**Flange-mounted AC servo motor with holding brake and absolute feedback**

**Who needs it**
- Builders of machine tools and transfer lines, to drive ball screws, belts and gearboxes.
- Their axes must hold position with the power off and know it when power returns.

**Performance**
- 10.4 Nm continuous at stall, 31.2 Nm peak.
- 3000 rpm rated, 3200 rpm top; 2.3 kW at rated speed.
- Holds at least 12 Nm unpowered; brake supply 24 V.
- Absolute position over at least 2000 turns.
- Warns the drive when it overheats.

**Must fit**
- IEC flange FF165: pilot 130 j6, four 12 mm holes on a 165 mm circle.
- Shaft end 24 k6 reaching 50 mm from the flange face, 8 mm keyway, M8 centre thread.
- Existing 460 V drive: 6.1 A continuous, 18.3 A peak.
- Existing cables: M23 plugs, eight-pole power and 17-pole signal.

**Size and mass**
- At most 480 mm long, with shaft and sockets but without plugs.
- At most 90 mm from the shaft axis sideways and downward, and 145 mm upward, plugs included.
- At most 32 kg, and liftable by hoist.

**Loads and life**
- 1000 N radial at the middle of the shaft end, with 300 N axial either way.
- Bearings last 10,000 h at these loads and 3000 rpm.

**Environment and service**
- IP67 against coolant and chips; 0 to 40 °C; no cooling air or water.
- Feedback unit replaceable with the motor on the machine.

**Volume and supply**
- 1,500 a year.
- We machine, grind, wind, paint and assemble. Regional suppliers cast, forge, mould, extrude, press, form sheet, cut film and rubber, and heat-treat.

# The design

**1. What the brief asks of the shaft and the frame**

Stations count from the flange face, positive rearward. The side load acts 25 mm in front of the face. With bearing centres at 19 and 301.5 mm, the front bearing carries 1000 × 326.5 / 282.5 = 1156 N, or about 1190 N with its share of the rotor. The rear one sees under 200 N. Peak torque is three times the continuous rating, so it sizes the magnets and the stator's hold. Continuous torque sizes the cooling. At 3000 rpm, 2.3 kW needs only 7.3 Nm, so stall is the hotter case for the copper.

**2. Where the brake and the encoder go**

The brake could stand behind the rear bearing, but the encoder would then hang on another 42 mm of shaft. I put the brake between winding and bearing. The encoder starts about 10 mm behind the bearing, under its own cover.

Sockets standing upright would leave 145 − 79.5 = 65.5 mm for socket, plug and cable bend, which is too little. A box on top turns both sockets rearward instead. Its top is 127.7 mm above the axis.

**3. A finned frame without a fan**

- With 54 turns a coil and four coils a phase, a phase has about 111 m of 1.12 mm wire, or 2.8 Ω hot. At 5.8 A the copper loses 3 × 5.8² × 2.8 ≈ 283 W.
- Both housings are cut from one aluminium extrusion, a cross 159 mm across with nine grooves a side. The grooves raise the surface from about 0.19 to 0.31 m².
- In iron the main housing would weigh about 12 kg instead of 4.5 kg, and take the motor past 32 kg.
- The front shield is grey iron. It grows nearly as the bearing does, where an aluminium seat of 62 mm would open by about 0.05 mm over 70 K.
- The motor hangs from one forged eye bolt, DIN 580 M8, made for 140 kg straight up. Its collar is 20 mm wide and a rail only 15 mm, so it stands on a steel bar across the top rails, which takes its whole thread. Two eyes of bent wire on the rails could open, and a short sling would pull them inward.

**4. Torque from the existing drive**

- *Magnets.* Neodymium would shorten the motor, but the length is available, and ferrite resists demagnetising better as it warms. Sixteen ferrite arcs, 8.2 mm thick in the middle, make four poles.
- *Turns.* The winding should give 415 V at 3200 rpm when cold. Sixty turns would give 461 V and leave the drive nothing.
- *Torque.* √3 × 415 / 335 = 2.1 Nm/A cold, and about 1.8 with magnets 80 K warmer. That makes 10.4 Nm at 5.8 A. At 18.3 A, with the teeth saturating, I expect 31.2 Nm.
- *Cogging.* With 24 slots it repeats every 15°, so the rotor's halves are offset by 7.5°.
- *Band.* At 3200 rpm the magnets pull about 12 MPa in the 0.5 mm glass band. The running gap is 0.7 mm.

**5. Holding the stator when the housing is hot**

The pack of 260 laminations is shrunk in by 0.1 mm, the shop's tightest fit. Aluminium outgrows steel, and that grip is gone after 0.1 / (132 × 11.4 × 10⁻⁶) ≈ 66 K. Four 4 mm dowels therefore bite into two keyways of the pack. Peak torque puts 31.2 / 0.0645 / 4 = 121 N on each.

**6. One bearing locates, the other floats**

- *Front: 6206.* Pulled outward, it takes 300 N plus 140 N from the wave spring. The equivalent load is 0.56 × 1190 + 1.8 × 440 ≈ 1.46 kN, and (19.5 / 1.46)³ million turns last about 13,000 h. A thinner 6006 would last about 5,000 h. A retainer with four M6 screws clamps its outer ring.
- *Rear: 6205.* The hot housing grows about 0.25 mm more than the shaft, so this bearing slides in a steel sleeve pressed into the aluminium rear shield.
- *Shaft: C45.* At the inner end of the keyway, bending is 18 MPa and torsion 13 MPa, 28 MPa combined before the notch effect. Even a notch factor of 3 makes that only 84 MPa, against a fatigue strength of some 250 MPa, so the shaft carries the brief's loads.

**7. The brake and its torque path**

A bought spring-set brake holds 13.6 Nm. It centres on the sleeve's end and screws to the rear shield. The shield's flange is 3.2 mm thick in a recess of 3 mm, so four M6 screws clamp it between the housings. Friction there carries the brake torque, and the bare faces carry the earth. A pin only clocks the shield.

**8. Keeping coolant out**

An FKM seal sits in the pilot. O-rings of 2 mm cord, squeezed by a quarter, close the spigots. Copper rings seal the retainer screws. Two nitrile gaskets, squeezed from 1.5 to 1.2 mm by metal stops, close the box and its base.

**9. Leads that come apart**

Phase, brake and switch leads end in keyed sockets in the rear shield, and the power socket's leads plug in from behind. Loops beside the brake let the shield come 70 mm out with the leads on. The encoder cable has its own hole and plug. A thermal switch on the end turns opens at 140 °C.

**10. Making it at 1,500 a year**

- Sand cast, then machined: front shield, rear shield, cover and connector box.
- Extruded, sawn and bored: both housings.
- Stamped in a progressive die: laminations, 390,000 a year.
- Turned: shaft, rotor core, balance rings, sleeve and retainer. Shaft seats and the core's press seat are ground.
- Milled from bar: box base and lifting bar.
- Cut: gaskets on a steel-rule die, slot insulation from film, rating plate and encoder tether by laser.
- Bought: bearings, seal, brake, encoder, magnets, M23 sockets, lead connectors, lifting eye and fasteners.

**11. Assembly and service**

1. Weld the pack, line and wind it, lace and varnish.
2. Heat the housing, drop in the stator and press in the dowels.
3. Build, band, magnetise and balance the rotor. Add brake hub, retainer, front bearing and front shield.
4. Guide the rotor in and bolt the front shield with four M8 screws.
5. Fit the rear bearing warm. Slide on the rear shield with sleeve, spring and brake, and clamp it with the rear housing.
6. Fit base and box, plug in the leads, and mount the encoder.
7. Close the cover; fit seal, lifting bar, eye and rating plate.

To change the encoder, take off the cover, pull one plug, undo two tether screws, loosen the central M5 screw, and push the taper off against it with a forcing screw.

**12. Check against the brief**

| Target | Verdict |
|---|---|
| 10.4 and 31.2 Nm within 6.1 and 18.3 A | To be tested; calculated at 5.8 and 18.3 A, with no current to spare at peak, so a field calculation with hot magnets and saturated teeth must come first |
| 3000 and 3200 rpm at 460 V | To be tested; 415 V expected, cold, at 3200 rpm |
| Stall torque and 2.3 kW at 40 °C, uncooled | To be tested; about 1000 W/m² of housing surface at stall, with the open brake's 24 W. At roughly 10 W/m²K that is 100 K above the air, too hot unless flange and end parts take a good share. That share and the winding's temperature must be worked out before release, and surface or copper added if the winding nears 140 °C |
| Hold 12 Nm, 24 V supply | 24 V is met. The rated 13.6 Nm is 13% above the need; the brake's maker has yet to confirm 12 Nm with new linings and with hot ones |
| 2000 absolute turns | Met: 4096 |
| Overheating signal | Not met yet; the 140 °C switch sits on one phase alone, and at standstill another can run hotter. Each phase needs its own switch, all three in series on the same two leads |
| Flange, shaft end, plugs | Met: pilot 130 j6, four 12 mm holes on 165 mm, 8 mm keyway, M8 thread, M23 sockets with 8 and 17 poles; the shaft reaches 50 mm from the flange face, and its 24 mm diameter runs for 46.5 mm of that |
| Length 480 mm | Met: 435 mm |
| 90 mm sideways and down, 145 mm up | Met: 81.8, 81 and 130.5 mm |
| 32 kg, lifted by hoist | To be weighed, estimates run from 25.4 to 28.2 kg. The lifting eye is made for 140 kg, about five times that; with its bar it is still to be load tested |
| Bearings 10,000 h | To be tested; fatigue life is about 13,000 h, but the grease must also last at about 100 °C. Its life is to be worked out from the bearing maker's chart, and a high-temperature grease ordered if it falls short |
| IP67 | To be tested |
| Encoder change on the machine | Met: every screw is reached from the rear. The 1:10 taper is self-locking, but a forcing screw in the hollow shaft's M10 × 1 thread bears on the loosened M5 screw and pushes it off. At a friction of 0.15 that takes (0.15 − 0.05) / (0.15 + 0.05), or half, of the force that seated it |

Weak spots:

- At peak current the magnets' edges see an estimated 350 kA/m, against a grade of 430. Ferrite is weakest when cold, so the margin at 0 °C has to be calculated.
- The seal lip runs at about 110 °C, hence FKM.
- The rear bearing's fit depends on three diameters held to IT6. Its play at their limits, cold and hot, is still to be worked out.
- The lifting bar's two M8 screws hold in aluminium rails, so the load test must include them.

The model that follows still has the lone switch. The other two phases must get theirs before it is released.

design.py (build123d, millimetres) builds the pieces and their assembly, and ends with product, the parts list, where each made piece names the folder of its shop programs. Its other words: bodies: what moves as one, the first standing still; joins: how the copies of a body hold; joints: a tree, each at 0 in the pose drawn; after: joints that move first; flexible: thin and springy; stops: copies that meet at the end of a range; springs: their two ends; cables: drawn only; order: each copy with the way it comes from, and how far; show: about six seconds of the product at work; stands: false if it is held, hung or bolted down; mounted: what a wall, door or bench holds; in_place: wound, tied or threaded where it sits; yearly: how many are made in a year; spec: the ratings, loads, sizes and flows of such a product; drives: what moves each axis; tolerances: datums, sizes and fits that matter, by piece. Part 1 of 3:

FILE: design.py
"""Flange-mounted AC servo motor: 10.4 Nm, 3000 rpm, 460 V, with a 24 V holding brake and a multi-turn encoder.

The shaft lies along x, and the flange face is x = 0. Round pieces are built along their own z, with their y on top.
A name that ends in _X is a station along the shaft.
"""

from math import acos, ceil, cos, degrees, hypot, radians, sin, sqrt, tan

from build123d import *


# Screws: pitch, tap drill, clearance hole, counterbore
PITCH = {2.5: 0.45, 3: 0.5, 4: 0.7, 5: 0.8, 6: 1.0, 8: 1.25}
TAP_DRILL = {2.5: 2.05, 3: 2.5, 4: 3.3, 5: 4.2, 6: 5.0, 8: 6.8}
CLEARANCE = {3: 3.4, 4: 4.5, 5: 5.5, 6: 6.6, 8: 9.0}
COUNTERBORE = {4: 8.0, 6: 11.0, 8: 14.0}
TAP_RUNOUT = 3  # pitches of plain hole under a blind thread
LEAD_IN, SPOT_FACE, COUNTERSINK_D = 0.5, 1.5, 9
LOCK_WASHER = {4: (4.3, 7, 0.5), 6: (6.4, 10, 0.7)}  # bore, outside, thickness
DRAFT = 1.0  # degrees, on the outside of castings
CORE_DRAFT = 2.0  # degrees, in their pockets
CAST_R = 2  # their inside corners

# Flange: IEC 60072 FF165
FLANGE_W, FLANGE_H, FLANGE_T, FLANGE_R = 160, 162, 14, 33
AXIS_HEIGHT = FLANGE_H / 2
PILOT_D, PILOT_H = 130, 3.5  # j6
RELIEF_D, RELIEF_DEPTH = 103, 0.5
MOUNT_CIRCLE, MOUNT_HOLE = 165, 12
MOUNT_SEAT_D, MOUNT_SEAT_X = 17, FLANGE_T - SPOT_FACE  # spot face for an M10 cap screw

# Finned section of both housings
BODY, ARM, HOLLOW_R = 159, 98, 19
GROOVES, GROOVE_PITCH, GROOVE_W = 9, 7.8, 5  # on top and underneath as on the sides
GROOVE_CIRCLE, GROOVE_R, EDGE_R = 151, 2, 0.5
RAIL_MID = 41.5
TIE_OUT = 69  # the four tie screws stand in a pinwheel, each in the middle of a rail
PROFILE_BORE = 126  # as extruded, with stock for every seat and shoulder

# Stations
HOUSING_X, HOUSING_L, REAR_L = 46, 250, 60
SHIELD_X = HOUSING_X + HOUSING_L
SHIELD_NIP = 0.2  # the housings stand this far apart, so that the rear screws clamp the rear shield between them
REAR_X = SHIELD_X + SHIELD_NIP
COVER_X = REAR_X + REAR_L

# Spigots of both shields and the cover, each with an O-ring that is squeezed by a quarter
REGISTER_D, SPIGOT_BORE, SPIGOT_L, SPIGOT_PLAY = 134, 126, 7, 0.08
FRONT_REGISTER_D, FRONT_SPIGOT_BORE = 143, 134  # the front end turns reach into this spigot
ORING_CORD, ORING_DEPTH, ORING_GROOVE = 2, 1.5, 2.65
ORING_D, FRONT_ORING_D = REGISTER_D - 2 * ORING_DEPTH, FRONT_REGISTER_D - 2 * ORING_DEPTH
MOUTH_W, MOUTH_L = 1, 1.5  # lead-in of a register for its O-ring

# Front shield
CORNER_FLAT, CORNER_BLEND, ROOT_R = 7, 4, 2.5
FLUTE_X, FLUTE_NOSE, FLUTE_DEPTH = 16.5, 1, 7  # grooves are milled, since ribs of 2.8 do not fill in sand
RIB_END_R, RAIL_END_R = 4, 1.5  # ribs and rails are rounded off toward the seam
SEAL_D, SEAL_L, SEAL_LIP = 52, 10, 3  # the lip runs this far behind the seal's open face
SEAL_X = RELIEF_DEPTH - PILOT_H
SEAL_STOP_D, BEARING_STOP_D = 48, 55
BEARING_D, BEARING_BORE, BEARING_W, BEARING_X = 62, 30, 16, 11  # 6206, seat H7
HUB_D, LOBE_D, POCKET_X, RIB_T, RIB_H = 74, 15, 5, 6, 16
RETAINER_CIRCLE, RETAINER_SCREW = 80, 6
RETAINER_SEAT_X, SEAL_RING_T = 8, 1  # a copper ring seals each of these screws
RETAINER_X, RETAINER_D, RETAINER_T, RETAINER_BORE = 30, 94, 8, 55
RETAINER_GAP = 0.3  # to the hub, so that the screws clamp the bearing whatever its width
FRONT_SCREW, FRONT_SCREW_L, FRONT_THREAD = 8, 50, 22

# Stator: 24 slots, 4 poles; hot, 10.4 Nm at 5.8 A and 31.2 Nm at 18.3 A; cold, 415 V between lines at 3200 rpm
STACK_X, STACK_L, SHEETS, SHEET_T = 78, 132, 260, 0.5
SHEET_PITCH = STACK_L / SHEETS  # a sheet with its insulating coat
STATOR_D, STATOR_BORE = 132, 87.4
STATOR_SHRINK = 0.1
STATOR_LEAD, STATOR_STOP_D, STATOR_STOP_L = 4, 129, 3  # the seat runs on before the pack; the bored shoulder behind it
SLOTS, POLES = 24, 4
SLOT_ANGLE = 360 / SLOTS
TOOTH_W, SLOT_MOUTH, SLOT_TOP, SLOT_FLOOR, SLOT_R = 4, 2.5, 44.9, 58, 1.5
WELDS, WELD_R = 4, 1.5
LINER_T, LINER_TOP, LINER_CUFF, SLOT_PLAY = 0.4, SLOT_TOP + EDGE_R, 3, 0.06  # varnish fills the play
WEDGE_T, WEDGE_LEG = 0.4, 4  # a cap whose legs lie inside the liner, for 3.5 of creepage

# Four dowels are pressed and sealed into the housing from above and below, and bite into two keyways along the pack.
# They leave it no backlash at any temperature; the peak torque puts 120 N on each
DOWEL_D, DOWEL_L, DOWEL_HOLE, DOWEL_WAY_W, DOWEL_PITCH = 4, 12, 3.97, 3.92, 80
DOWEL_ACROSS, DOWEL_TIP = GROOVE_PITCH, 63.5  # in a groove of the housing and behind a tooth; the tip stands on the keyway's floor
STACK_MID = STACK_X + STACK_L / 2
DOWEL_STATIONS = (STACK_MID - DOWEL_PITCH / 2, STACK_MID + DOWEL_PITCH / 2)

# Winding in two tiers: each phase has two concentric coils in the outer, and two opposite them in the inner
TURNS, WIRE_D = 54, 1.12  # 1.2 over the enamel; a coil has 101 mm2 or more in slot, neck and end turn, and fills 77 %
TIER_T, BARRIER_T, BARRIER_OVER = 9.2, 0.3, 3  # the barrier stands out beyond the end turns at their root and their tip
INNER_TIER_R = 44.5
BARRIER_R = INNER_TIER_R + TIER_T
OUTER_TIER_R = BARRIER_R + BARRIER_T
NECK_L, NECK_ANGLE = 11, 13  # a coil moves from its slot into its tier; 3 of air is left to the next phase
COIL_W, COIL_R = 11, 16
TURN_RISE = NECK_L + BARRIER_OVER
TURN_L = TURN_RISE + 2 * COIL_W
TURN_X = STACK_X + STACK_L + TURN_L
BARRIER_L = TURN_L + BARRIER_OVER - NECK_L
GROUP_ANGLE = {"U": 52.5, "V": 292.5, "W": 172.5}  # middles of the outer groups
LACINGS, LACING_T, LACING_ANGLE = 6, 0.3, 2
SWITCH_L, SWITCH_W, SWITCH_T, CAP_T, CAP_L = 15, 6.5, 3.5, 0.5, 22  # the switch lies in an insulating cap, on phase V alone

# Shaft
END_D, END_L, END_CHAMFER, END_ROOT_R = 24, 50, 1, 1  # IEC 60072, k6; its length counts from the flange face
KEY_W, KEY_H, KEYWAY_DEPTH, KEYWAY_STOP = 8, 7, 4, 2  # DIN 6885
KEYWAY_ANGLE = 20
END_THREAD, END_THREAD_L, END_CENTRE_D = 8, 19, 9.5  # DIN 332
JOURNAL_FIT = 0.01  # k5
TRACK_X, TRACK_D, TRACK_HARD_L = -PILOT_H, 29.95, 10  # seal track, h11, induction hardened; its shoulder keeps a hub off the seal
TRACK_LEAD_L, TRACK_LEAD_ANGLE = 1.5, 20
CLIP_T, CLIP_GROOVE_D, CLIP_GROOVE_W = 1.5, 28.6, 1.6  # DIN 471, 30 x 1.5
SHOULDER_D, COLLAR_D, COLLAR_L, NECK_D = 36, 42, 5, 35
SHAFT_END_X, RELIEF_CUT = 316, 0.3
TAPER_D, TAPER_L, TAPER = 9.25, 13, 0.1  # encoder taper 9.25, 1:10
TAIL_CENTRE_D = 11.5  # the tailstock bears in this 60 degree centre, outside the taper

# Rotor
CORE_D, CORE_SEAT_L, CORE_RELIEF_D, CORE_PRESS = 68.5, 70, 44, 0.04
RING_BORE, RING_T, RING_PRESS = 54, 8, 0.09
CORE_X, CORE_L = STACK_X - RING_T, STACK_L + 2 * RING_T
MAGNET_D, MAGNET_ROWS, MAGNET_ARC, MAGNET_CROWN, MAGNET_EDGE = 85, 4, 84, 70, 4.2
MAGNET_PITCH, MAGNET_JOINT, GLUE_LINE = STACK_L / MAGNET_ROWS, 0.2, 0.03
MAGNET_L = MAGNET_PITCH - MAGNET_JOINT
STAGGER = SLOT_ANGLE / 2  # half a cogging period between the rotor's halves
BAND_T = 0.5  # over magnets and balance rings; leaves a running gap of 0.7

# Rear shield and floating bearing
SHIELD_FLANGE_D, SHIELD_RECESS, SHIELD_FLANGE_PLAY = 144, 3, 0.4
SHIELD_FLANGE_T = SHIELD_RECESS + SHIELD_NIP  # clamped on bare faces, which take the brake's torque and carry the earth
SHIELD_WEB = SHIELD_FLANGE_T + SPIGOT_L
WEB_X = SHIELD_X + SHIELD_WEB
PIN_D, PIN_L, PIN_OUT, PIN_R, PIN_ANGLE, PIN_NOTCH = 3, 10, 2.5, 70.5, 270, 3.2  # clocks it until it is clamped
SHIELD_HUB_D, SHIELD_HUB_L, SHIELD_BORE = 72, 18.5, 34
SLEEVE_D, SLEEVE_L, SLEEVE_PRESS = 58, 18, 0.09
SLEEVE_PLAY = 0.08  # the bore closes when the sleeve is pressed in, and is then a sliding fit for the bearing
SLEEVE_OUT, SLEEVE_PILOT_PLAY = 3, 0.05  # its end stands out as the brake's pilot
SLEEVE_X = SHIELD_X - SLEEVE_OUT
REAR_BEARING_D, REAR_BEARING_BORE, REAR_BEARING_W = 52, 25, 15  # 6205
FRONT_BALLS, REAR_BALLS = (46, 9.5), (39, 7.9)  # pitch circle and ball
REAR_BEARING_X = SLEEVE_X + 1  # the hot housing grows 0.25 more than the shaft
WAVE_D, WAVE_BORE, WAVE_T, WAVE_PRELOAD = 51, 42, 0.5, 0.2  # stands 1.5 higher than its room when free
REAR_SCREW, REAR_SCREW_L, REAR_SCREW_SINK, REAR_THREAD = 6, 65, 12, 20
EARTH_R, EARTH_ANGLE, EARTH_SCREW, EARTH_SCREW_L, LUG_T, LUG_L = 50, 118, 4, 8, 0.8, 14

# The motor's leads end in sockets that latch in windows of the rear shield; the box's leads plug in from behind
LEAD_SOCKETS = {"Phase": (42, 3, 0), "Brake": (10, 2, 2), "Switch": (-30, 2, -2)}  # angle, poles, place of the key
LEAD_R, LEAD_PITCH, LEAD_BEND, LEAD_D = 58.4, 5, 10, 2.8
LEAD_SOCKET_T, LEAD_SOCKET_R, LEAD_SOCKET_FRONT, LEAD_SOCKET_BACK, WINDOW_PLAY = 6, 1.5, 8, 4, 0.2
LATCH_T, LATCH_W, LATCH_GAP, LATCH_BARB = 0.8, 3, 1, 0.6
LEAD_PLUG_T, LEAD_PLUG_IN, LEAD_PLUG_OUT = 4, 8, 8

BRAKE_D, BRAKE_BORE, BRAKE_L, BRAKE_GAP = 110, SLEEVE_D, 26, 0.3
BRAKE_X = SHIELD_X - BRAKE_L
COIL_IN, COIL_OUT, COIL_L = 67, 85, 19
COIL_WAY_D, COIL_WAY_Z, COIL_WAY_ANGLE = 6, 8, -15  # the coil's leads leave through the body's rim
ARMATURE_T, DISC_T, DISC_D, LINING_BORE, PLATE_T, PLATE_BORE = 5, 6, 84, 64, 5, 60
ARMATURE_X = BRAKE_X - BRAKE_GAP - ARMATURE_T
DISC_X = ARMATURE_X - DISC_T
PLATE_X = DISC_X - PLATE_T
BRAKE_CIRCLE, BRAKE_SCREW, BRAKE_SCREW_L, BRAKE_THREAD = 96, 6, 20, 13
SPRINGS, SPRING_D, SPRING_WIRE, SPRING_POCKET = 6, 8, 1.4, 18
SPACER_D, SPACER_SCREW, SPACER_SCREW_L, SPACER_THREAD = 9, 5, 25, 11
SPLINES, SPLINE_ROOT, SPLINE_TIP, SPLINE_W, SPLINE_L, SPLINE_LEAD = 20, 54, 58, 4, 13, 2
BRAKE_HUB_X, BRAKE_HUB_L, BRAKE_HUB_D, BRAKE_KEY_L = 249, 20, 44, 16

# Encoder and its tether
ENCODER_X, ENCODER_D, ENCODER_L, ENCODER_PAD, ENCODER_PAD_Z = 319.5, 50, 34, 0.5, 7
TETHER_X, TETHER_T, TETHER_R, TETHER_SCREW, TETHER_THREAD = 316.5, 0.3, 1.2, 3, 7
TETHER_FRAME, TETHER_WINDOW, TETHER_LEAF_W = (77, 70, 18), (56, 56, 10), 14  # length, width, corner radius
TETHER_IN, TETHER_OUT = ENCODER_D / 2 + ENCODER_PAD, 41  # radii of the leaves on the encoder and on the shield
TETHER_EYE, TETHER_FOOT, TETHER_END = ENCODER_X + ENCODER_PAD_Z - TETHER_X, 47.5, 4  # their screws, and the strip beyond these
ENCODER_SCREW, ENCODER_SCREW_L, ENCODER_SEAT, ENCODER_THREAD = 5, 40, 16, 26
ENCODER_JACK, ENCODER_JACK_L = 10, 14  # M10 x 1 in its hollow shaft: a screw there pushes on the backed-out encoder screw and frees the taper
PLUG_X, PLUG_W, PLUG_T, PLUG_H, PLUG_IN, PLUG_GRIP = 339, 8, 4, 10, 5, 0.05  # it passes the encoder cable's hole

# Rear cover
COVER_D, COVER_T = 154, 5
COVER_CIRCLE, COVER_SCREW, COVER_SCREW_L, COVER_THREAD = 143, 4, 16, 13
PRY_D, PRY_IN, PRY_H, PRY_ANGLE = 12, 4, 2, -31  # two notches for a screwdriver, each behind a rail

# Connector box and its base
BOX_X, BOX_L, BOX_W, BOX_H, BOX_R, BOX_EDGE_R = 337, 42, 92, 40, 3, 2
BOX_WALL, BOX_BOSS_R = 4, 6
BOX_SCREW, BOX_SCREW_L, BOX_SCREW_PITCH, BOX_SCREW_SEAT = 4, 40, (27, 77), 33.5
PAD_W, PAD_H, PAD_T, PAD_LAP = 95, 35, 6, BOX_R + 1  # the sockets' plate stands out beside the box; it is cast on
BASE_T = 7
GASKET_T, GASKET_SQUEEZE = 1.5, 0.3
STOP_D, STOP_H = 7, GASKET_T - GASKET_SQUEEZE  # the box is screwed down on four bosses, which set the squeeze
PORT_X, PORT_L, PORT_W, PORT_FLOOR = 334, 36, 60, 71  # flat that is milled through the top fins
FOOT_L, FOOT_W, FOOT_R = 35, 55, 4
FOOT_H = BODY / 2 - PORT_FLOOR - STOP_H
BASE_SCREW, BASE_SCREW_L, BASE_SCREW_PITCH, BASE_SCREW_SINK = 4, 16, (23, 42), 7
WAY_W, POWER_WAY_Y, POWER_WAY_L, SIGNAL_WAY_Y = 10, 10, 26, -16
ENCODER_CABLE_D, GROMMET_D, GROMMET_T, GROMMET_L, GROMMET_GRIP, SLEEVING_T = 4, 12, 1.5, 26, 0.2, 1
BASE_TOP = BODY / 2 + BASE_T
BOX_BOTTOM = BASE_TOP + STOP_H
SOCKET_Y, SOCKET_UP, SOCKET_HOLE, SOCKET_TAIL = 18, 20, 20, 12  # M23 flange receptacles
SOCKET_FLANGE, SOCKET_T, SOCKET_PITCH, SOCKET_SCREW, SOCKET_SCREW_L, SOCKET_THREAD = 26, 3, 19.8, 2.5, 8, 6
COUPLING_D, SOCKET_SCREW_HOLE = 23, 2.7  # M23 x 1 for the plug's nut; the heads of the flange screws pass it
SOCKET_X = BOX_X + BOX_L / 2 + PAD_T

# Lifting eye with its bar, and rating plate
EYE_X, EYE_D, EYE_RING_T, EYE_COLLAR_D, EYE_COLLAR_T = 169, 36, 8, 20, 6  # DIN 580
EYE_THREAD, EYE_SHANK = 8, 13
BAR_W, BAR_T, BAR_SCREW, BAR_SCREW_L, BAR_THREAD = 25, 15, 8, 30, 17  # gives the eye's collar a full seat, which a rail is too narrow for
LABEL_X, LABEL_L, LABEL_H, LABEL_T, LABEL_R = 253, 76, 97, 0.8, 3
RIVET_PITCH, RIVET_D, RIVET_L, RIVET_HOLE_L = (63, 86), 2.5, 5, 5

UP = (Align.CENTER, Align.CENTER, Align.MIN)
DOWN = (Align.CENTER, Align.CENTER, Align.MAX)


def polar(radius, angle):
    return radius * cos(radians(angle)), radius * sin(radians(angle))


def turned(point, angle):
    (x, y), (c, s) = point[:2], polar(1, angle)
    return (x * c - y * s, x * s + y * c, *point[2:])


def bolt_circle(diameter, count, first):
    return [polar(diameter / 2, first + 360 * k / count) for k in range(count)]


def corners_of(pitch):
    return [(i * pitch[0] / 2, j * pitch[1] / 2) for i, j in ((1, 1), (-1, 1), (-1, -1), (1, -1))]


MOUNT_HOLES = bolt_circle(MOUNT_CIRCLE, 4, 45)
TIE_HOLES = [turned((TIE_OUT, RAIL_MID), 90 * k) for k in range(4)]
RETAINER_HOLES = bolt_circle(RETAINER_CIRCLE, 4, 45)
COVER_HOLES = bolt_circle(COVER_CIRCLE, 4, 45)
BRAKE_HOLES = bolt_circle(BRAKE_CIRCLE, 3, 30)
SPACER_HOLES = bolt_circle(BRAKE_CIRCLE, 3, 90)
SPRING_HOLES = bolt_circle(BRAKE_CIRCLE, SPRINGS, 0)
TETHER_HOLES = bolt_circle(2 * TETHER_FOOT, 2, 0)
PRY_NOTCHES = bolt_circle(COVER_D + PRY_D - 2 * PRY_IN, 2, PRY_ANGLE)
PIN_AT, EARTH_AT = polar(PIN_R, PIN_ANGLE), polar(EARTH_R, EARTH_ANGLE)
SOCKET_HOLES = corners_of((SOCKET_PITCH, SOCKET_PITCH))
DOWEL_SEATS = [Plane((side * DOWEL_ACROSS, side * DOWEL_TIP, x - HOUSING_X), z_dir=(0, side, 0)) for side in (1, -1) for x in DOWEL_STATIONS]
GROOVE_PLACES = [(k - GROOVES // 2) * GROOVE_PITCH for k in range(GROOVES)]


def rounded_outline(corners, plane=Plane.XY):
    """A face from corners (x, y, radius)."""
    with BuildSketch() as sketch:
        Polygon(*[c[:2] for c in corners], align=None)
        for radius in sorted({c[2] for c in corners if c[2]}):
            places = [c for c in corners if c[2] == radius]
            fillet([v for v in sketch.vertices() if any(hypot(v.X - x, v.Y - y) < 1e-4 for x, y, _ in places)], radius)
    return plane * sketch.sketch


def half_section(points):
    """The outline of a round piece from corners (radius, z), with a third size where the corner is rounded."""
    return rounded_outline([(*corner, 0)[:3] for corner in points], Plane.XZ)


def sunk(diameter, depth):
    """A hole from the current places, down their z."""
    Cylinder(diameter / 2, depth, align=DOWN, mode=Mode.SUBTRACT)


def tapped(size, depth):
    """A blind tapped hole from the current places."""
    sunk(size, depth)
    sunk(TAP_DRILL[size], depth + TAP_RUNOUT * PITCH[size])


def from_above(points, z):
    return Locations(*[Pos(x, y, z) for x, y in points])


def from_below(points, z):
    return Locations(*[Pos(x, y, z) * Rot(180, 0, 0) for x, y in points])


def spigot(root, way, register=REGISTER_D):
    """Outline of a spigot with its O-ring groove, from the joint face at z = root to its tip."""
    r, groove = (register - SPIGOT_PLAY) / 2, register / 2 - ORING_DEPTH
    near, far = (SPIGOT_L - ORING_GROOVE) / 2, (SPIGOT_L + ORING_GROOVE) / 2
    steps = [(r, 0), (r, near), (groove, near), (groove, far), (r, far), (r, SPIGOT_L - LEAD_IN), (r - LEAD_IN, SPIGOT_L)]
    return [(radius, root + way * z) for radius, z in steps]


# ---------------------------------------------------------------- Frame

def groove_floor(across):
    return round(sqrt((GROOVE_CIRCLE / 2) ** 2 - across**2), 1)


def profile_corners():
    """The extrusion's outline: four finned arms with a hollow between each two."""
    tip, half = BODY / 2, GROOVE_W / 2
    side = [(tip, -ARM / 2, EDGE_R)]
    for y in GROOVE_PLACES:
        floor = groove_floor(y)
        side += [(tip, y - half, EDGE_R), (floor, y - half, GROOVE_R), (floor, y + half, GROOVE_R), (tip, y + half, EDGE_R)]
    side += [(tip, ARM / 2, EDGE_R), (ARM / 2, ARM / 2, HOLLOW_R)]
    return [turned(corner, 90 * k) for k in range(4) for corner in side]


def flute_path(across, side):
    """One groove of the front shield, as (z, distance from the axis) of its round bottom's centre: it deepens toward the housing."""
    nose = side - FLUTE_X * tan(radians(DRAFT)) - FLUTE_NOSE
    end = max(groove_floor(across), BODY / 2 - FLUTE_DEPTH)
    return (FLUTE_X, round(nose + GROOVE_W / 2, 2)), (HOUSING_X + GROOVE_W / 2, end + GROOVE_W / 2)


def flute(across, side):
    (z0, x0), (z1, x1) = flute_path(across, side)
    start = Plane((x0, across, z0), x_dir=(0, 1, 0), z_dir=(x1 - x0, 0, z1 - z0))
    with BuildPart() as groove:
        with BuildSketch(start):
            SlotCenterPoint((0, -GROOVE_W), (0, 0), GROOVE_W)
        extrude(amount=z1 - z0 + 1)
        with Locations(start):
            Sphere(GROOVE_W / 2, arc_size2=0, align=DOWN)
    return groove.part


def seam_edge_top(side, radius):
    """Where the rounding toward the seam begins, just above the drafted side."""
    return round(side - (HOUSING_X - radius) * tan(radians(DRAFT)) + 0.1, 2)


def seam_edge(side, radius, reach):
    """What that rounding takes off one side of the front shield, as far as reach from its middle."""
    with BuildPart() as edge:
        with BuildSketch(Plane.XZ):
            with Locations((seam_edge_top(side, radius) - radius, HOUSING_X - radius)):
                Rectangle(radius + 1, radius + 1, align=(Align.MIN, Align.MIN))
                Circle(radius, mode=Mode.SUBTRACT)
        extrude(amount=reach, both=True)
    return edge.part


def corner_hollow():
    """The room for a mounting bolt behind one corner of the flange."""
    wall, far = ARM / 2, FLANGE_H
    corners = [(far, wall, 0), (far, far, 0), (wall, far, 0), (wall, wall + CORNER_FLAT, CORNER_BLEND), (wall + CORNER_FLAT, wall, CORNER_BLEND)]
    with BuildPart() as hollow:
        extrude(rounded_outline(corners, Plane.XY.offset(FLANGE_T)), amount=HOUSING_X, dir=(0, 0, 1))
        draft(hollow.faces().filter_by(Axis.Z, reverse=True), Plane.XY.offset(FLANGE_T), -DRAFT)
        fillet([e for e in hollow.edges().group_by(Axis.Z)[0] if max(e.center().X, e.center().Y) < far - 1], ROOT_R)
    return hollow.part


def shield_pocket(stock=0):
    """The room in the front shield, round the bearing hub with its four screw lobes and four ribs."""
    with BuildPart() as hub:
        with BuildSketch(Plane.XY.offset(POCKET_X)) as plan:
            Circle(HUB_D / 2)
            with Locations(*RETAINER_HOLES):
                Circle(LOBE_D / 2)
            fillet([v for v in plan.vertices() if abs(hypot(v.X, v.Y) - HUB_D / 2) < 0.01 and abs(v.Y) > 1], 4)
        extrude(amount=RETAINER_X + stock - POCKET_X)
        draft(hub.faces().filter_by(Axis.Z, reverse=True), Plane.XY.offset(RETAINER_X), CORE_DRAFT)
    with BuildPart() as rib:
        with BuildSketch(Plane.YZ):
            with Locations((0, POCKET_X)):
                Trapezoid(RIB_T, RIB_H, 90 - CORE_DRAFT, align=(Align.CENTER, Align.MIN))
        extrude(amount=FLANGE_W / 2)
    tip, top = HOUSING_X + SPIGOT_L, HOUSING_X + SPIGOT_L + stock
    wall = [(FRONT_SPIGOT_BORE / 2 + (z - tip) * tan(radians(CORE_DRAFT)), z) for z in (POCKET_X, top)]
    with BuildPart() as pocket:
        revolve(half_section([(0, POCKET_X), *wall, (0, top)]), Axis.Z)
        add(hub.part, mode=Mode.SUBTRACT)
        with PolarLocations(0, 4):
            add(rib.part, mode=Mode.SUBTRACT)
        rib_ends = pocket.edges().filter_by_position(Axis.Z, POCKET_X + RIB_H / 2 - 0.1, POCKET_X + RIB_H / 2 + 0.1)
        fillet(pocket.edges().group_by(Axis.Z)[0] + rib_ends, CAST_R)
    return pocket.part


def front_shield_body(length=HOUSING_X):
    """The outside of the front shield as it is cast."""
    hollow = corner_hollow()
    with BuildPart() as body:
        with BuildSketch():
            RectangleRounded(FLANGE_W, FLANGE_H, FLANGE_R)
        extrude(amount=length, taper=DRAFT)
        with PolarLocations(0, 4):
            add(hollow, mode=Mode.SUBTRACT)
    return body.part


def pilot_section():
    """The pilot, from its relieved middle out to the flange face."""
    relief, pilot = RELIEF_D / 2, PILOT_D / 2 - 0.002
    return [(relief, SEAL_X), (relief + RELIEF_DEPTH, -PILOT_H), (pilot - LEAD_IN, -PILOT_H), (pilot, LEAD_IN - PILOT_H), (pilot, 0)]


def front_shield_bore():
    """Seal seat, its stop, and the bearing seat with a shoulder that touches only the outer ring."""
    seal, stop, seat = SEAL_D / 2, SEAL_STOP_D / 2, BEARING_D / 2 + 0.005
    return [(seal + LEAD_IN, SEAL_X), (seal, SEAL_X + LEAD_IN), (seal, SEAL_X + SEAL_L), (stop, SEAL_X + SEAL_L), (stop, BEARING_X - 1),
            (BEARING_STOP_D / 2, BEARING_X - 1), (BEARING_STOP_D / 2, BEARING_X), (seat, BEARING_X), (seat, RETAINER_X - LEAD_IN), (seat + LEAD_IN, RETAINER_X)]


def make_front_shield():
    body, pocket = front_shield_body(), shield_pocket()
    sides = [(Rot(0, 0, 90 * k), (FLANGE_H if k % 2 else FLANGE_W) / 2) for k in range(4)]
    flutes = [turn * flute(across, side) for turn, side in sides for across in GROOVE_PLACES]
    rib_ends = [turn * seam_edge(side, RIB_END_R, GROOVE_PLACES[-1]) for turn, side in sides]
    rail_ends = [turn * seam_edge(side, RAIL_END_R, ARM / 2 + 1) for turn, side in sides]
    with BuildPart() as shield:
        add(body)
        add(flutes, mode=Mode.SUBTRACT)
        add(rib_ends, mode=Mode.SUBTRACT)
        add(rail_ends, mode=Mode.SUBTRACT)
        revolve(half_section([(0, SEAL_X), *pilot_section(), (0, 0)]), Axis.Z)
        revolve(half_section([(0, HOUSING_X), *spigot(HOUSING_X, 1, FRONT_REGISTER_D), (0, HOUSING_X + SPIGOT_L)]), Axis.Z)
        add(pocket, mode=Mode.SUBTRACT)
        revolve(half_section([(0, SEAL_X), *front_shield_bore(), (0, RETAINER_X)]), Axis.Z, mode=Mode.SUBTRACT)
        with from_below(MOUNT_HOLES, 0):
            sunk(MOUNT_HOLE, FLANGE_T)
        with from_above(MOUNT_HOLES, HOUSING_X):
            sunk(MOUNT_SEAT_D, HOUSING_X - MOUNT_SEAT_X)
        with from_below(TIE_HOLES, 0):
            sunk(COUNTERBORE[FRONT_SCREW], FLANGE_T)
            sunk(CLEARANCE[FRONT_SCREW], HOUSING_X)
        with from_below(RETAINER_HOLES, SEAL_X):
            sunk(COUNTERBORE[RETAINER_SCREW], RETAINER_SEAT_X - SEAL_X)
            sunk(CLEARANCE[RETAINER_SCREW], RETAINER_X - SEAL_X)
    return shield.part


def housing_bore():
    """Front register, stator seat, its shoulder, and the rear register."""
    front, seat, stop, rear = FRONT_REGISTER_D / 2, STATOR_D / 2, STATOR_STOP_D / 2, REGISTER_D / 2
    start, end = STACK_X - STATOR_LEAD - HOUSING_X, STACK_X + STACK_L - HOUSING_X
    return [(front + MOUTH_W, 0), (front, MOUTH_L), (front, SPIGOT_L + 3), (seat, start), (seat, end), (stop, end),
            (stop, end + STATOR_STOP_L), (rear, end + STATOR_STOP_L + 4), (rear, HOUSING_L - MOUTH_L), (rear + MOUTH_W, HOUSING_L)]


def make_housing():
    with BuildPart() as housing:
        extrude(rounded_outline(profile_corners()), amount=HOUSING_L, dir=(0, 0, 1))
        revolve(half_section([(0, 0), *housing_bore(), (0, HOUSING_L)]), Axis.Z, mode=Mode.SUBTRACT)
        with from_below(TIE_HOLES, 0):
            tapped(FRONT_SCREW, FRONT_THREAD)
        with from_above(TIE_HOLES, HOUSING_L):
            tapped(REAR_SCREW, REAR_THREAD)
        with from_above([PIN_AT], HOUSING_L):
            sunk(PIN_D, PIN_L - PIN_OUT)
        with Locations(*[Plane((side * RAIL_MID, BODY / 2, EYE_X - HOUSING_X), z_dir=(0, 1, 0)) for side in (1, -1)]):
            tapped(BAR_SCREW, BAR_THREAD)
        with Locations(*[Plane((BODY / 2, up, LABEL_X - HOUSING_X + along), z_dir=(1, 0, 0)) for along, up in corners_of(RIVET_PITCH)]):
            sunk(RIVET_D, RIVET_HOLE_L)
        with Locations(*DOWEL_SEATS):
            Cylinder(DOWEL_HOLE / 2, BODY / 2 - DOWEL_TIP, align=UP, mode=Mode.SUBTRACT)
    return housing.part


def rear_housing_bore():
    """Recess for the rear shield's flange, its register, and the register of the cover."""
    recess, register, raw, deep = (SHIELD_FLANGE_D + SHIELD_FLANGE_PLAY) / 2, REGISTER_D / 2, PROFILE_BORE / 2, SPIGOT_L + 1
    return [(recess, 0), (recess, SHIELD_RECESS), (register + MOUTH_W, SHIELD_RECESS), (register, SHIELD_RECESS + MOUTH_L), (register, SHIELD_RECESS + deep), (raw, SHIELD_RECESS + deep),
            (raw, REAR_L - deep), (register, REAR_L - deep), (register, REAR_L - MOUTH_L), (register + MOUTH_W, REAR_L)]


def lead_ways(plane):
    """The slot for the power leads and the hole for the encoder cable, about the middle of the port."""
    with BuildSketch(plane) as ways:
        with Locations((0, POWER_WAY_Y)):
            SlotOverall(POWER_WAY_L, WAY_W, rotation=90)
        with Locations((0, SIGNAL_WAY_Y)):
            Circle(WAY_W / 2)
    return ways.sketch


def make_rear_housing():
    port = Plane((0, PORT_FLOOR, PORT_X - REAR_X), x_dir=(0, 0, 1), z_dir=(0, 1, 0))
    with BuildPart() as housing:
        extrude(rounded_outline(profile_corners()), amount=REAR_L, dir=(0, 0, 1))
        revolve(half_section([(0, 0), *rear_housing_bore(), (0, REAR_L)]), Axis.Z, mode=Mode.SUBTRACT)
        with from_above(TIE_HOLES, REAR_L):
            sunk(COUNTERBORE[REAR_SCREW], REAR_SCREW_SINK)
            sunk(CLEARANCE[REAR_SCREW], REAR_L)
        with from_above(COVER_HOLES, REAR_L):
            tapped(COVER_SCREW, COVER_THREAD)
        with BuildSketch(port):
            Rectangle(PORT_L, PORT_W)
        extrude(amount=BODY / 2 - PORT_FLOOR, mode=Mode.SUBTRACT)
        extrude(lead_ways(port), amount=-PORT_FLOOR / 2, mode=Mode.SUBTRACT)
        with Locations(*[port.location * Pos(x, y) for x, y in corners_of(BASE_SCREW_PITCH)]):
            sunk(BASE_SCREW, PORT_FLOOR / 2)
    return housing.part


def rear_shield_inside():
    """From the front spigot inward: the brake's face, the sleeve's seat, and the floor for the wave spring."""
    ring, seat, bore, floor = SPIGOT_BORE / 2, SLEEVE_D / 2, SHIELD_BORE / 2, SLEEVE_L - SLEEVE_OUT
    return [(ring, -SPIGOT_L), (ring, 0), (seat + LEAD_IN, 0), (seat, LEAD_IN), (seat, floor), (bore, floor), (bore, SHIELD_HUB_L)]


def rear_shield_hub():
    hub = SHIELD_HUB_D / 2
    return [(hub - LEAD_IN, SHIELD_HUB_L), (hub, SHIELD_HUB_L - LEAD_IN), (hub, SHIELD_WEB)]


def lead_socket_width(poles):
    return (poles + 1) * LEAD_PITCH


def make_rear_shield():
    """A web with a spigot to each side of its flange."""
    flange = SHIELD_FLANGE_D / 2
    rim = [*spigot(SHIELD_FLANGE_T, 1)[::-1], (flange, SHIELD_FLANGE_T), (flange, 0), *spigot(0, -1)]
    with BuildPart() as shield:
        revolve(half_section([*rear_shield_inside(), *rear_shield_hub(), *rim]), Axis.Z)
        with from_above(BRAKE_HOLES, SHIELD_WEB):
            sunk(CLEARANCE[BRAKE_SCREW], SHIELD_WEB)
        with from_above(TETHER_HOLES, SHIELD_WEB):
            tapped(TETHER_SCREW, TETHER_THREAD)
        with from_above([EARTH_AT], SHIELD_WEB):
            sunk(EARTH_SCREW, SHIELD_WEB)
        with BuildSketch():
            for angle, poles, _ in LEAD_SOCKETS.values():
                with PolarLocations(LEAD_R, 1, angle):
                    RectangleRounded(LEAD_SOCKET_T + WINDOW_PLAY, lead_socket_width(poles) + WINDOW_PLAY, LEAD_SOCKET_R + WINDOW_PLAY / 2)
        extrude(amount=SHIELD_WEB, mode=Mode.SUBTRACT)
        with BuildSketch():
            SlotCenterPoint(polar(flange, PIN_ANGLE), PIN_AT, PIN_NOTCH)
        extrude(amount=SHIELD_FLANGE_T, mode=Mode.SUBTRACT)
    return shield.part


def bush_section(bore, outside, length, edge=LEAD_IN):
    """A plain ring with its four edges chamfered."""
    a, b = bore / 2, outside / 2
    return [(a + edge, 0), (b - edge, 0), (b, edge), (b, length - edge), (b - edge, length), (a + edge, length), (a, length - edge), (a, edge)]


def sleeve_section():
    """A bush whose front end is turned down for the brake."""
    bush, pilot = bush_section(REAR_BEARING_D + SLEEVE_PLAY, SLEEVE_D + SLEEVE_PRESS, SLEEVE_L), (BRAKE_BORE - SLEEVE_PILOT_PLAY) / 2
    return [bush[0], (pilot - LEAD_IN, 0), (pilot, LEAD_IN), (pilot, SLEEVE_OUT), (bush[2][0], SLEEVE_OUT + LEAD_IN), *bush[3:]]


def make_bearing_sleeve():
    with BuildPart() as sleeve:
        revolve(half_section(sleeve_section()), Axis.Z)
    return sleeve.part


def retainer_section():
    """A plate with a nose that enters the bearing seat and bears on the outer ring."""
    bore, nose, rim = RETAINER_BORE / 2, BEARING_D / 2 - 0.05, RETAINER_D / 2
    tip = BEARING_X + BEARING_W - RETAINER_X - RETAINER_GAP
    return [(bore, tip), (nose - LEAD_IN, tip), (nose, tip + LEAD_IN), (nose, 0), (rim - LEAD_IN, 0), (rim, LEAD_IN),
            (rim, RETAINER_T - LEAD_IN), (rim - LEAD_IN, RETAINER_T), (bore + LEAD_IN, RETAINER_T), (bore, RETAINER_T - LEAD_IN)]


def make_bearing_retainer():
    with BuildPart() as retainer:
        revolve(half_section(retainer_section()), Axis.Z)
        with from_above(RETAINER_HOLES, RETAINER_T):
            sunk(RETAINER_SCREW, RETAINER_T)
    return retainer.part


def cover_section():
    rim, inside = COVER_D / 2, SPIGOT_BORE / 2 - 1
    return [(0, 0), (inside - 0.4, 0, CAST_R), (inside, -SPIGOT_L), *spigot(0, -1)[::-1], (rim, 0), (rim, COVER_T - LEAD_IN), (rim - LEAD_IN, COVER_T), (0, COVER_T)]


def make_rear_cover():
    with BuildPart() as cover:
        revolve(half_section(cover_section()), Axis.Z)
        with from_above(COVER_HOLES, COVER_T):
            CounterSinkHole(CLEARANCE[COVER_SCREW] / 2, COUNTERSINK_D / 2, COVER_T, 90)  # ISO 10642
        with from_below(PRY_NOTCHES, 0):
            sunk(PRY_D, PRY_H)
    return cover.part


# ---------------------------------------------------------------- Connector box

def box_room_corners():
    """The inside of the box in plan, with a screw boss in each corner."""
    wall_x, wall_y = BOX_L / 2 - BOX_WALL, BOX_W / 2 - BOX_WALL
    boss_x, boss_y = (pitch / 2 - BOX_BOSS_R for pitch in BOX_SCREW_PITCH)
    corner = [(wall_x, boss_y, 3), (boss_x, boss_y, BOX_BOSS_R), (boss_x, wall_y, 3)]
    half = corner + [(-x, y, r) for x, y, r in corner[::-1]]
    return half + [(-x, -y, r) for x, y, r in half]


def box_room(stock=0):
    with BuildPart() as room:
        extrude(rounded_outline(box_room_corners(), Plane.XY.offset(-stock)), amount=BOX_H - BOX_WALL + stock, dir=(0, 0, 1))
        draft(room.faces().filter_by(Axis.Z, reverse=True), Plane.XY, CORE_DRAFT)
        fillet(room.edges().group_by(Axis.Z)[-1], 1.5)
    return room.part


def box_outside(stock=0):
    """The box with its socket pad; stock lies on the rim and on the pad."""
    with BuildPart() as pad:
        with Locations((BOX_L / 2 - PAD_LAP, 0, -stock)):
            Box(PAD_LAP + PAD_T + stock, PAD_W, PAD_H + stock, align=(Align.MIN, Align.CENTER, Align.MIN))
        draft(pad.faces().filter_by(Axis.Y) + pad.faces().filter_by(Axis.X).sort_by(Axis.X)[:2 if stock else 1], Plane.XY, DRAFT)
    with BuildPart() as box:
        with BuildSketch(Plane.XY.offset(-stock)):
            RectangleRounded(BOX_L, BOX_W, BOX_R)
        extrude(amount=BOX_H + stock, taper=DRAFT)
        fillet(box.edges().group_by(Axis.Z)[-1], BOX_EDGE_R)
        add(pad.part)
        ledge = box.edges().filter_by_position(Axis.Z, PAD_H - 0.1, PAD_H + 0.1)
        fillet([e for e in ledge if e.center().X < BOX_L / 2 and abs(e.center().Y) < BOX_W / 2], 1.5)
    return box.part


def socket_planes():
    """The seats of the two sockets on the box."""
    return [Plane((SOCKET_X - BOX_X, side * SOCKET_Y, SOCKET_UP), x_dir=(0, 1, 0), z_dir=(1, 0, 0)) for side in (1, -1)]


def make_connector_box():
    outside, room = box_outside(), box_room()
    with BuildPart() as box:
        add(outside)
        add(room, mode=Mode.SUBTRACT)
        with from_above(corners_of(BOX_SCREW_PITCH), BOX_H):
            sunk(COUNTERBORE[BOX_SCREW], BOX_H - BOX_SCREW_SEAT)
            sunk(CLEARANCE[BOX_SCREW], BOX_H)
        for seat in socket_planes():
            with Locations(seat):
                sunk(SOCKET_HOLE, SOCKET_TAIL)
                with Locations(*SOCKET_HOLES):
                    tapped(SOCKET_SCREW, SOCKET_THREAD)
    return box.part


def make_box_base():
    """A plate on the top rails, with a foot that seals on the port. Its top face is z = 0."""
    port = PORT_X - BOX_X
    with BuildPart() as base:
        with BuildSketch():
            RectangleRounded(BOX_L, BOX_W, BOX_R)
        extrude(amount=-BASE_T)
        with BuildSketch(Plane.XY.offset(-BASE_T)):
            with Locations((port, 0)):
                RectangleRounded(FOOT_L, FOOT_W, FOOT_R)
        extrude(amount=-FOOT_H)
        extrude(lead_ways(Plane((port, 0, 0))), amount=-BASE_T - FOOT_H, mode=Mode.SUBTRACT)
        with from_above([(port + x, y) for x, y in corners_of(BASE_SCREW_PITCH)], 0):
            sunk(COUNTERBORE[BASE_SCREW], BASE_SCREW_SINK)
            sunk(CLEARANCE[BASE_SCREW], BASE_T + FOOT_H)
        with from_above(corners_of(BOX_SCREW_PITCH), STOP_H):
            Cylinder(STOP_D / 2, STOP_H, align=DOWN)
            sunk(BOX_SCREW, BASE_T + STOP_H)
    return base.part


def make_box_gasket():
    room = rounded_outline(box_room_corners())
    with BuildPart() as gasket:
        with BuildSketch():
            RectangleRounded(BOX_L, BOX_W, BOX_R)
            add(room, mode=Mode.SUBTRACT)
            with Locations(*corners_of(BOX_SCREW_PITCH)):
                Circle(STOP_D / 2, mode=Mode.SUBTRACT)
        extrude(amount=GASKET_T)
    return gasket.part


def make_base_gasket():
    ways = lead_ways(Plane.XY)
    with BuildPart() as gasket:
        with BuildSketch():
            RectangleRounded(FOOT_L, FOOT_W, FOOT_R)
            add(ways, mode=Mode.SUBTRACT)
            with Locations(*corners_of(BASE_SCREW_PITCH)):
                Circle(CLEARANCE[BASE_SCREW] / 2, mode=Mode.SUBTRACT)
        extrude(amount=GASKET_T)
    return gasket.part


def make_lifting_bar():
    """A flat bar across the top rails; z = 0 lies on them."""
    with BuildPart() as bar:
        Box(BAR_W, ARM, BAR_T, align=UP)
        chamfer(bar.edges(), LEAD_IN)
        with from_above([(0, RAIL_MID), (0, -RAIL_MID)], BAR_T):
            sunk(CLEARANCE[BAR_SCREW], BAR_T)
        with from_above([(0, 0)], BAR_T):
            sunk(EYE_THREAD, BAR_T)
    return bar.part


def make_rating_plate():
    with BuildPart() as plate:
        with BuildSketch():
            RectangleRounded(LABEL_L, LABEL_H, LABEL_R)
            with Locations(*corners_of(RIVET_PITCH)):
                Circle(RIVET_D / 2 + 0.15, mode=Mode.SUBTRACT)
        extrude(amount=LABEL_T)
    return plate.part


# ---------------------------------------------------------------- Stator

def slot_half(x, inset=0):
    """Half the width of a slot between two parallel-sided teeth, at x from the axis."""
    half = radians(SLOT_ANGLE / 2)
    return x * tan(half) - (TOOTH_W / 2 + inset) / cos(half)


def slot_corners():
    """One slot about +x, with its mouth running into the bore."""
    side = [(STATOR_BORE / 2 - 1, SLOT_MOUTH / 2, 0), (SLOT_TOP, SLOT_MOUTH / 2, 0), (SLOT_TOP, slot_half(SLOT_TOP), EDGE_R), (SLOT_FLOOR, slot_half(SLOT_FLOOR), SLOT_R)]
    return [(x, -y, r) for x, y, r in side] + side[::-1]


def dowel_way_corners():
    """The upper keyway for the dowels, drawn on past the rim."""
    near, far, out = DOWEL_ACROSS - DOWEL_WAY_W / 2, DOWEL_ACROSS + DOWEL_WAY_W / 2, STATOR_D / 2 + 1
    return [(near, DOWEL_TIP, EDGE_R), (far, DOWEL_TIP, EDGE_R), (far, out, 0), (near, out, 0)]


def slot_filling(top, inset, radius, floor=None):
    """What lies in a slot from x = top to its floor, inset from its walls."""
    inset += SLOT_PLAY
    floor = floor or SLOT_FLOOR - inset
    side = [(top, slot_half(top, inset), radius[0]), (floor, slot_half(floor, inset), radius[1])]
    return rounded_outline([(x, -y, r) for x, y, r in side] + side[::-1])


WELD_GROOVES = bolt_circle(STATOR_D, WELDS, SLOT_ANGLE / 2)
WEDGE_TOP, LINER_L = SLOT_TOP + SLOT_PLAY, STACK_L + 2 * LINER_CUFF


def make_lamination():
    slot, keyway = rounded_outline(slot_corners()), rounded_outline(dowel_way_corners())
    with BuildPart() as sheet:
        with BuildSketch():
            Circle((STATOR_D + STATOR_SHRINK) / 2)
            Circle(STATOR_BORE / 2, mode=Mode.SUBTRACT)
            with PolarLocations(0, SLOTS):
                add(slot, mode=Mode.SUBTRACT)
            with Locations(*WELD_GROOVES):
                Circle(WELD_R, mode=Mode.SUBTRACT)
            with PolarLocations(0, 2):
                add(keyway, mode=Mode.SUBTRACT)
        extrude(amount=SHEET_T)
    return sheet.part


def make_slot_liner():
    outside, inside = slot_filling(LINER_TOP, 0, (0, SLOT_R)), slot_filling(SLOT_TOP, LINER_T, (0, SLOT_R - LINER_T))
    with BuildPart() as liner:
        with BuildSketch():
            add(outside)
            add(inside, mode=Mode.SUBTRACT)
        extrude(amount=LINER_L, dir=(0, 0, 1))
    return liner.part


def wedge_section():
    outside = slot_filling(WEDGE_TOP, LINER_T, (2 * WEDGE_T, 0), WEDGE_TOP + WEDGE_LEG)
    inside = slot_filling(WEDGE_TOP + WEDGE_T, LINER_T + WEDGE_T, (WEDGE_T, 0))
    with BuildSketch() as cap:
        add(outside)
        add(inside, mode=Mode.SUBTRACT)
    return cap.sketch


def make_slot_wedge():
    with BuildPart() as wedge:
        extrude(wedge_section(), amount=LINER_L, dir=(0, 0, 1))
    return wedge.part


def coil_side(tier, way):
    """Half of one side of a coil in the slot about +x, from the middle of the pack up, with a neck at its end that widens toward the next slot of its phase."""
    room, cap = slot_filling(WEDGE_TOP + WEDGE_T, LINER_T, (0, SLOT_R - LINER_T)), wedge_section()
    cuff = slot_filling(WEDGE_TOP + WEDGE_T, LINER_T, (0, 0))
    first, last = sorted(way * (angle - SLOT_ANGLE / 2) for angle in (0.1, NECK_ANGLE))
    with BuildSketch() as neck:
        with BuildLine():
            arcs = [CenterArc((0, 0), radius, first, last - first) for radius in (tier, tier + TIER_T)]
            for end in (0, 1):
                Line(arcs[0] @ end, arcs[1] @ end)
        make_face()
    with BuildPart() as side:
        with BuildSketch():
            add(room)
            add(cap, mode=Mode.SUBTRACT)
        extrude(amount=LINER_L / 2, dir=(0, 0, 1))
        loft([Pos(0, 0, LINER_L / 2) * cuff, Pos(0, 0, STACK_L / 2 + NECK_L) * neck.sketch], ruled=True)
        extrude(Pos(0, 0, STACK_L / 2 + NECK_L) * neck.sketch, amount=BARRIER_OVER, dir=(0, 0, 1))
    return side.part


def winding(tier):
    """Two concentric coils in series, which span five and seven slots, about +x and the middle of the pack."""
    belt, sides = 180 / POLES, {way: coil_side(tier, way) for way in (1, -1)}
    with BuildPart() as head:
        with BuildSketch(Plane.XZ.rotated((0, 0, -belt - NECK_ANGLE))):
            with Locations((tier, STACK_L / 2 + TURN_RISE)):
                Rectangle(TIER_T, 2 * COIL_W, align=(Align.MIN, Align.MIN))
        revolve(axis=Axis.Z, revolution_arc=2 * (belt + NECK_ANGLE))
        fillet(head.edges().group_by(Axis.Z)[-1].filter_by(GeomType.LINE), COIL_R)
    with BuildPart() as coils:
        add(head.part)
        add([Rot(0, 0, middle + way * SLOT_ANGLE / 2) * side for middle in (belt, -belt) for way, side in sides.items()])
        mirror(about=Plane.XY)
    return coils.part


def make_outer_winding():
    return winding(OUTER_TIER_R)


def make_inner_winding():
    return winding(INNER_TIER_R)


def make_phase_barrier():
    """A band of film between the two tiers."""
    return tube(2 * BARRIER_R, 2 * OUTER_TIER_R, BARRIER_L)

def make_lacing():
    """One stitch of tape round both tiers and the barrier, with room for a lead beside the barrier; z = 0 is the barrier's edge."""
    end = [(INNER_TIER_R, BARRIER_OVER), (BARRIER_R, 0), (OUTER_TIER_R + LEAD_D, 0), (OUTER_TIER_R + TIER_T, BARRIER_OVER)]
    inside = rounded_outline([(r, z, 0) for r, z in end] + [(r, BARRIER_L - z, 0) for r, z in end[::-1]])
    with BuildPart() as stitch:
        with BuildSketch(Plane.XZ.rotated((0, 0, -LACING_ANGLE / 2))):
            add(inside)
            offset(amount=LACING_T, kind=Kind.INTERSECTION)
            add(inside, mode=Mode.SUBTRACT)
        revolve(axis=Axis.Z, revolution_arc=LACING_ANGLE)
    return stitch.part


def make_thermal_switch():
    """Its leads leave at y = 0."""
    with BuildPart() as switch:
        Box(SWITCH_W, SWITCH_L, SWITCH_T, align=(Align.CENTER, Align.MIN, Align.MIN))
    return switch.part


def make_switch_cap():
    """Closed at +y; its open end stands out over the switch's leads."""
    with BuildPart() as cap:
        Box(SWITCH_W + 2 * CAP_T, CAP_L, SWITCH_T + 2 * CAP_T, align=UP)
        fillet(cap.edges().filter_by(Axis.Y), CAP_T)
        with Locations((0, -CAP_T, CAP_T)):
            Box(SWITCH_W, CAP_L, SWITCH_T, align=UP, mode=Mode.SUBTRACT)
    return cap.part


# ---------------------------------------------------------------- Rotor

END_R, TRACK_R, JOURNAL_R = (END_D + JOURNAL_FIT) / 2, TRACK_D / 2, (BEARING_BORE + JOURNAL_FIT) / 2
CORE_SEAT_R, HUB_SEAT_R, TAIL_R = (SHOULDER_D + CORE_PRESS) / 2, BEARING_BORE / 2 - 0.01, (REAR_BEARING_BORE + JOURNAL_FIT) / 2
SHOULDER_X, CLIP_X = BEARING_X + BEARING_W, BRAKE_HUB_X + BRAKE_HUB_L


def shaft_section():
    """The shaft's outside from tip to tail; z is the station."""
    shoulder, collar, neck, seat_end = SHOULDER_D / 2, COLLAR_D / 2, NECK_D / 2, CORE_X + CORE_SEAT_L
    lead = TRACK_R - TRACK_LEAD_L * tan(radians(TRACK_LEAD_ANGLE))
    return [(END_R - END_CHAMFER, -END_L), (END_R, END_CHAMFER - END_L), (END_R, TRACK_X, END_ROOT_R), (lead, TRACK_X), (TRACK_R, TRACK_X + TRACK_LEAD_L),
            (TRACK_R, BEARING_X - CLIP_GROOVE_W), (JOURNAL_R, BEARING_X), (JOURNAL_R, SHOULDER_X),
            (shoulder, SHOULDER_X), (shoulder, CORE_X - COLLAR_L - 3), (collar, CORE_X - COLLAR_L), (collar, CORE_X),
            (CORE_SEAT_R, CORE_X), (CORE_SEAT_R, seat_end), (neck, seat_end + 2), (neck, BRAKE_HUB_X),
            (HUB_SEAT_R, BRAKE_HUB_X), (HUB_SEAT_R, REAR_BEARING_X - LEAD_IN), (HUB_SEAT_R - LEAD_IN, REAR_BEARING_X),
            (TAIL_R, REAR_BEARING_X), (TAIL_R, SHAFT_END_X - END_CHAMFER), (TAIL_R - END_CHAMFER, SHAFT_END_X)]


def shaft_seats():
    """What is ground: radius, from, to."""
    return [(END_R, -END_L, TRACK_X), (TRACK_R, TRACK_X + TRACK_LEAD_L, BEARING_X - CLIP_GROOVE_W), (JOURNAL_R, BEARING_X, SHOULDER_X),
            (CORE_SEAT_R, CORE_X, CORE_X + CORE_SEAT_L + 1), (TAIL_R, REAR_BEARING_X, SHAFT_END_X)]


def shaft_grooves():
    """Two circlip grooves, and a relief at each shoulder: radius, from, to."""
    clips = [(CLIP_GROOVE_D / 2, start) for start in (BEARING_X - CLIP_GROOVE_W, CLIP_X)]
    reliefs = [(JOURNAL_R, SHOULDER_X - CLIP_GROOVE_W), (CORE_SEAT_R, CORE_X), (HUB_SEAT_R, BRAKE_HUB_X), (TAIL_R, REAR_BEARING_X)]
    return [(radius, start, start + CLIP_GROOVE_W) for radius, start in clips + [(r - RELIEF_CUT, start) for r, start in reliefs]]


def make_shaft():
    with BuildPart() as shaft:
        revolve(half_section([(0, -END_L), *shaft_section(), (0, SHAFT_END_X)]), Axis.Z)
        for radius, start, end in shaft_grooves():
            revolve(half_section([(radius, start), (COLLAR_D, start), (COLLAR_D, end), (radius, end)]), Axis.Z, mode=Mode.SUBTRACT)
        with from_below([(0, 0)], -END_L):
            tapped(END_THREAD, END_THREAD_L)
            Cone(0, END_CENTRE_D / 2, END_CENTRE_D / 2 / tan(radians(30)), align=DOWN, mode=Mode.SUBTRACT)
        with from_above([(0, 0)], SHAFT_END_X):
            tapped(ENCODER_SCREW, ENCODER_THREAD)
            Cone((TAPER_D - TAPER * TAPER_L) / 2, TAPER_D / 2, TAPER_L, align=DOWN, mode=Mode.SUBTRACT)
            Cone(0, TAIL_CENTRE_D / 2, TAIL_CENTRE_D / 2 / tan(radians(30)), align=DOWN, mode=Mode.SUBTRACT)
        with BuildSketch(Plane((0, END_D / 2 - KEYWAY_DEPTH, -END_L), x_dir=(0, 0, 1), z_dir=(0, 1, 0))):
            SlotOverall(2 * (END_L + TRACK_X - KEYWAY_STOP), KEY_W)
        extrude(amount=KEY_H, mode=Mode.SUBTRACT)
        with BuildSketch(Plane((0, BEARING_BORE / 2 - KEYWAY_DEPTH, BRAKE_HUB_X + BRAKE_HUB_L / 2), x_dir=(0, 0, 1), z_dir=(0, 1, 0))):
            SlotOverall(BRAKE_KEY_L, KEY_W)
        extrude(amount=KEY_H, mode=Mode.SUBTRACT)
    return shaft.part


def core_section():
    """The back iron: a seat for each balance ring, and a bore that is relieved behind its press seat."""
    bore, relief, ring, iron = SHOULDER_D / 2, CORE_RELIEF_D / 2, (RING_BORE + RING_PRESS) / 2, CORE_D / 2
    return [(bore + LEAD_IN, 0), (ring - LEAD_IN, 0), (ring, LEAD_IN), (ring, RING_T), (iron, RING_T), (iron, CORE_L - RING_T), (ring, CORE_L - RING_T),
            (ring, CORE_L - LEAD_IN), (ring - LEAD_IN, CORE_L), (relief, CORE_L), (relief, CORE_SEAT_L + 4), (bore, CORE_SEAT_L), (bore, LEAD_IN)]


def make_rotor_core():
    with BuildPart() as core:
        revolve(half_section(core_section()), Axis.Z)
    return core.part


def make_balance_ring():
    with BuildPart() as ring:
        revolve(half_section(bush_section(RING_BORE, MAGNET_D, RING_T)), Axis.Z)
    return ring.part


def make_magnet():
    inner, outer = CORE_D / 2 + GLUE_LINE, MAGNET_D / 2
    foot, edge, crown = polar(inner, MAGNET_ARC / 2), polar(inner + MAGNET_EDGE, MAGNET_ARC / 2), polar(outer, MAGNET_CROWN / 2)
    with BuildPart() as magnet:
        with BuildSketch():
            with BuildLine():
                ThreePointArc((inner, 0), polar(inner, MAGNET_ARC / 4), foot)
                Polyline(foot, edge, crown)
                ThreePointArc(crown, polar(outer, MAGNET_CROWN / 4), (outer, 0))
                mirror(about=Plane.XZ)
            make_face()
        extrude(amount=MAGNET_L, dir=(0, 0, 1))
    return magnet.part


def tube(bore, outside, length):
    with BuildPart() as ring:
        with BuildSketch():
            Circle(outside / 2)
            Circle(bore / 2, mode=Mode.SUBTRACT)
        extrude(amount=length)
    return ring.part


def make_rotor_band():
    return tube(MAGNET_D, MAGNET_D + 2 * BAND_T, CORE_L)


# ---------------------------------------------------------------- Brake

def make_brake_body():
    with BuildPart() as body:
        revolve(half_section([(BRAKE_BORE / 2, 0), (COIL_IN / 2, 0), (COIL_IN / 2, COIL_L), (COIL_OUT / 2, COIL_L), (COIL_OUT / 2, 0), (BRAKE_D / 2, 0),
                              (BRAKE_D / 2, BRAKE_L - 1), (BRAKE_D / 2 - 1, BRAKE_L), (BRAKE_BORE / 2 + LEAD_IN, BRAKE_L), (BRAKE_BORE / 2, BRAKE_L - LEAD_IN)]), Axis.Z)
        with from_below(SPRING_HOLES, 0):
            sunk(SPRING_D + 0.5, SPRING_POCKET)
        with from_below(SPACER_HOLES, 0):
            sunk(SPACER_SCREW, SPACER_THREAD)
        with from_above(BRAKE_HOLES, BRAKE_L):
            sunk(BRAKE_SCREW, BRAKE_THREAD)
        with Locations(Plane((*polar(BRAKE_D / 2, COIL_WAY_ANGLE), COIL_WAY_Z), z_dir=(*polar(1, COIL_WAY_ANGLE), 0))):
            sunk(COIL_WAY_D, (BRAKE_D - COIL_OUT) / 2 + 1)
    return body.part


def make_brake_coil():
    return tube(COIL_IN, COIL_OUT, COIL_L - 1)
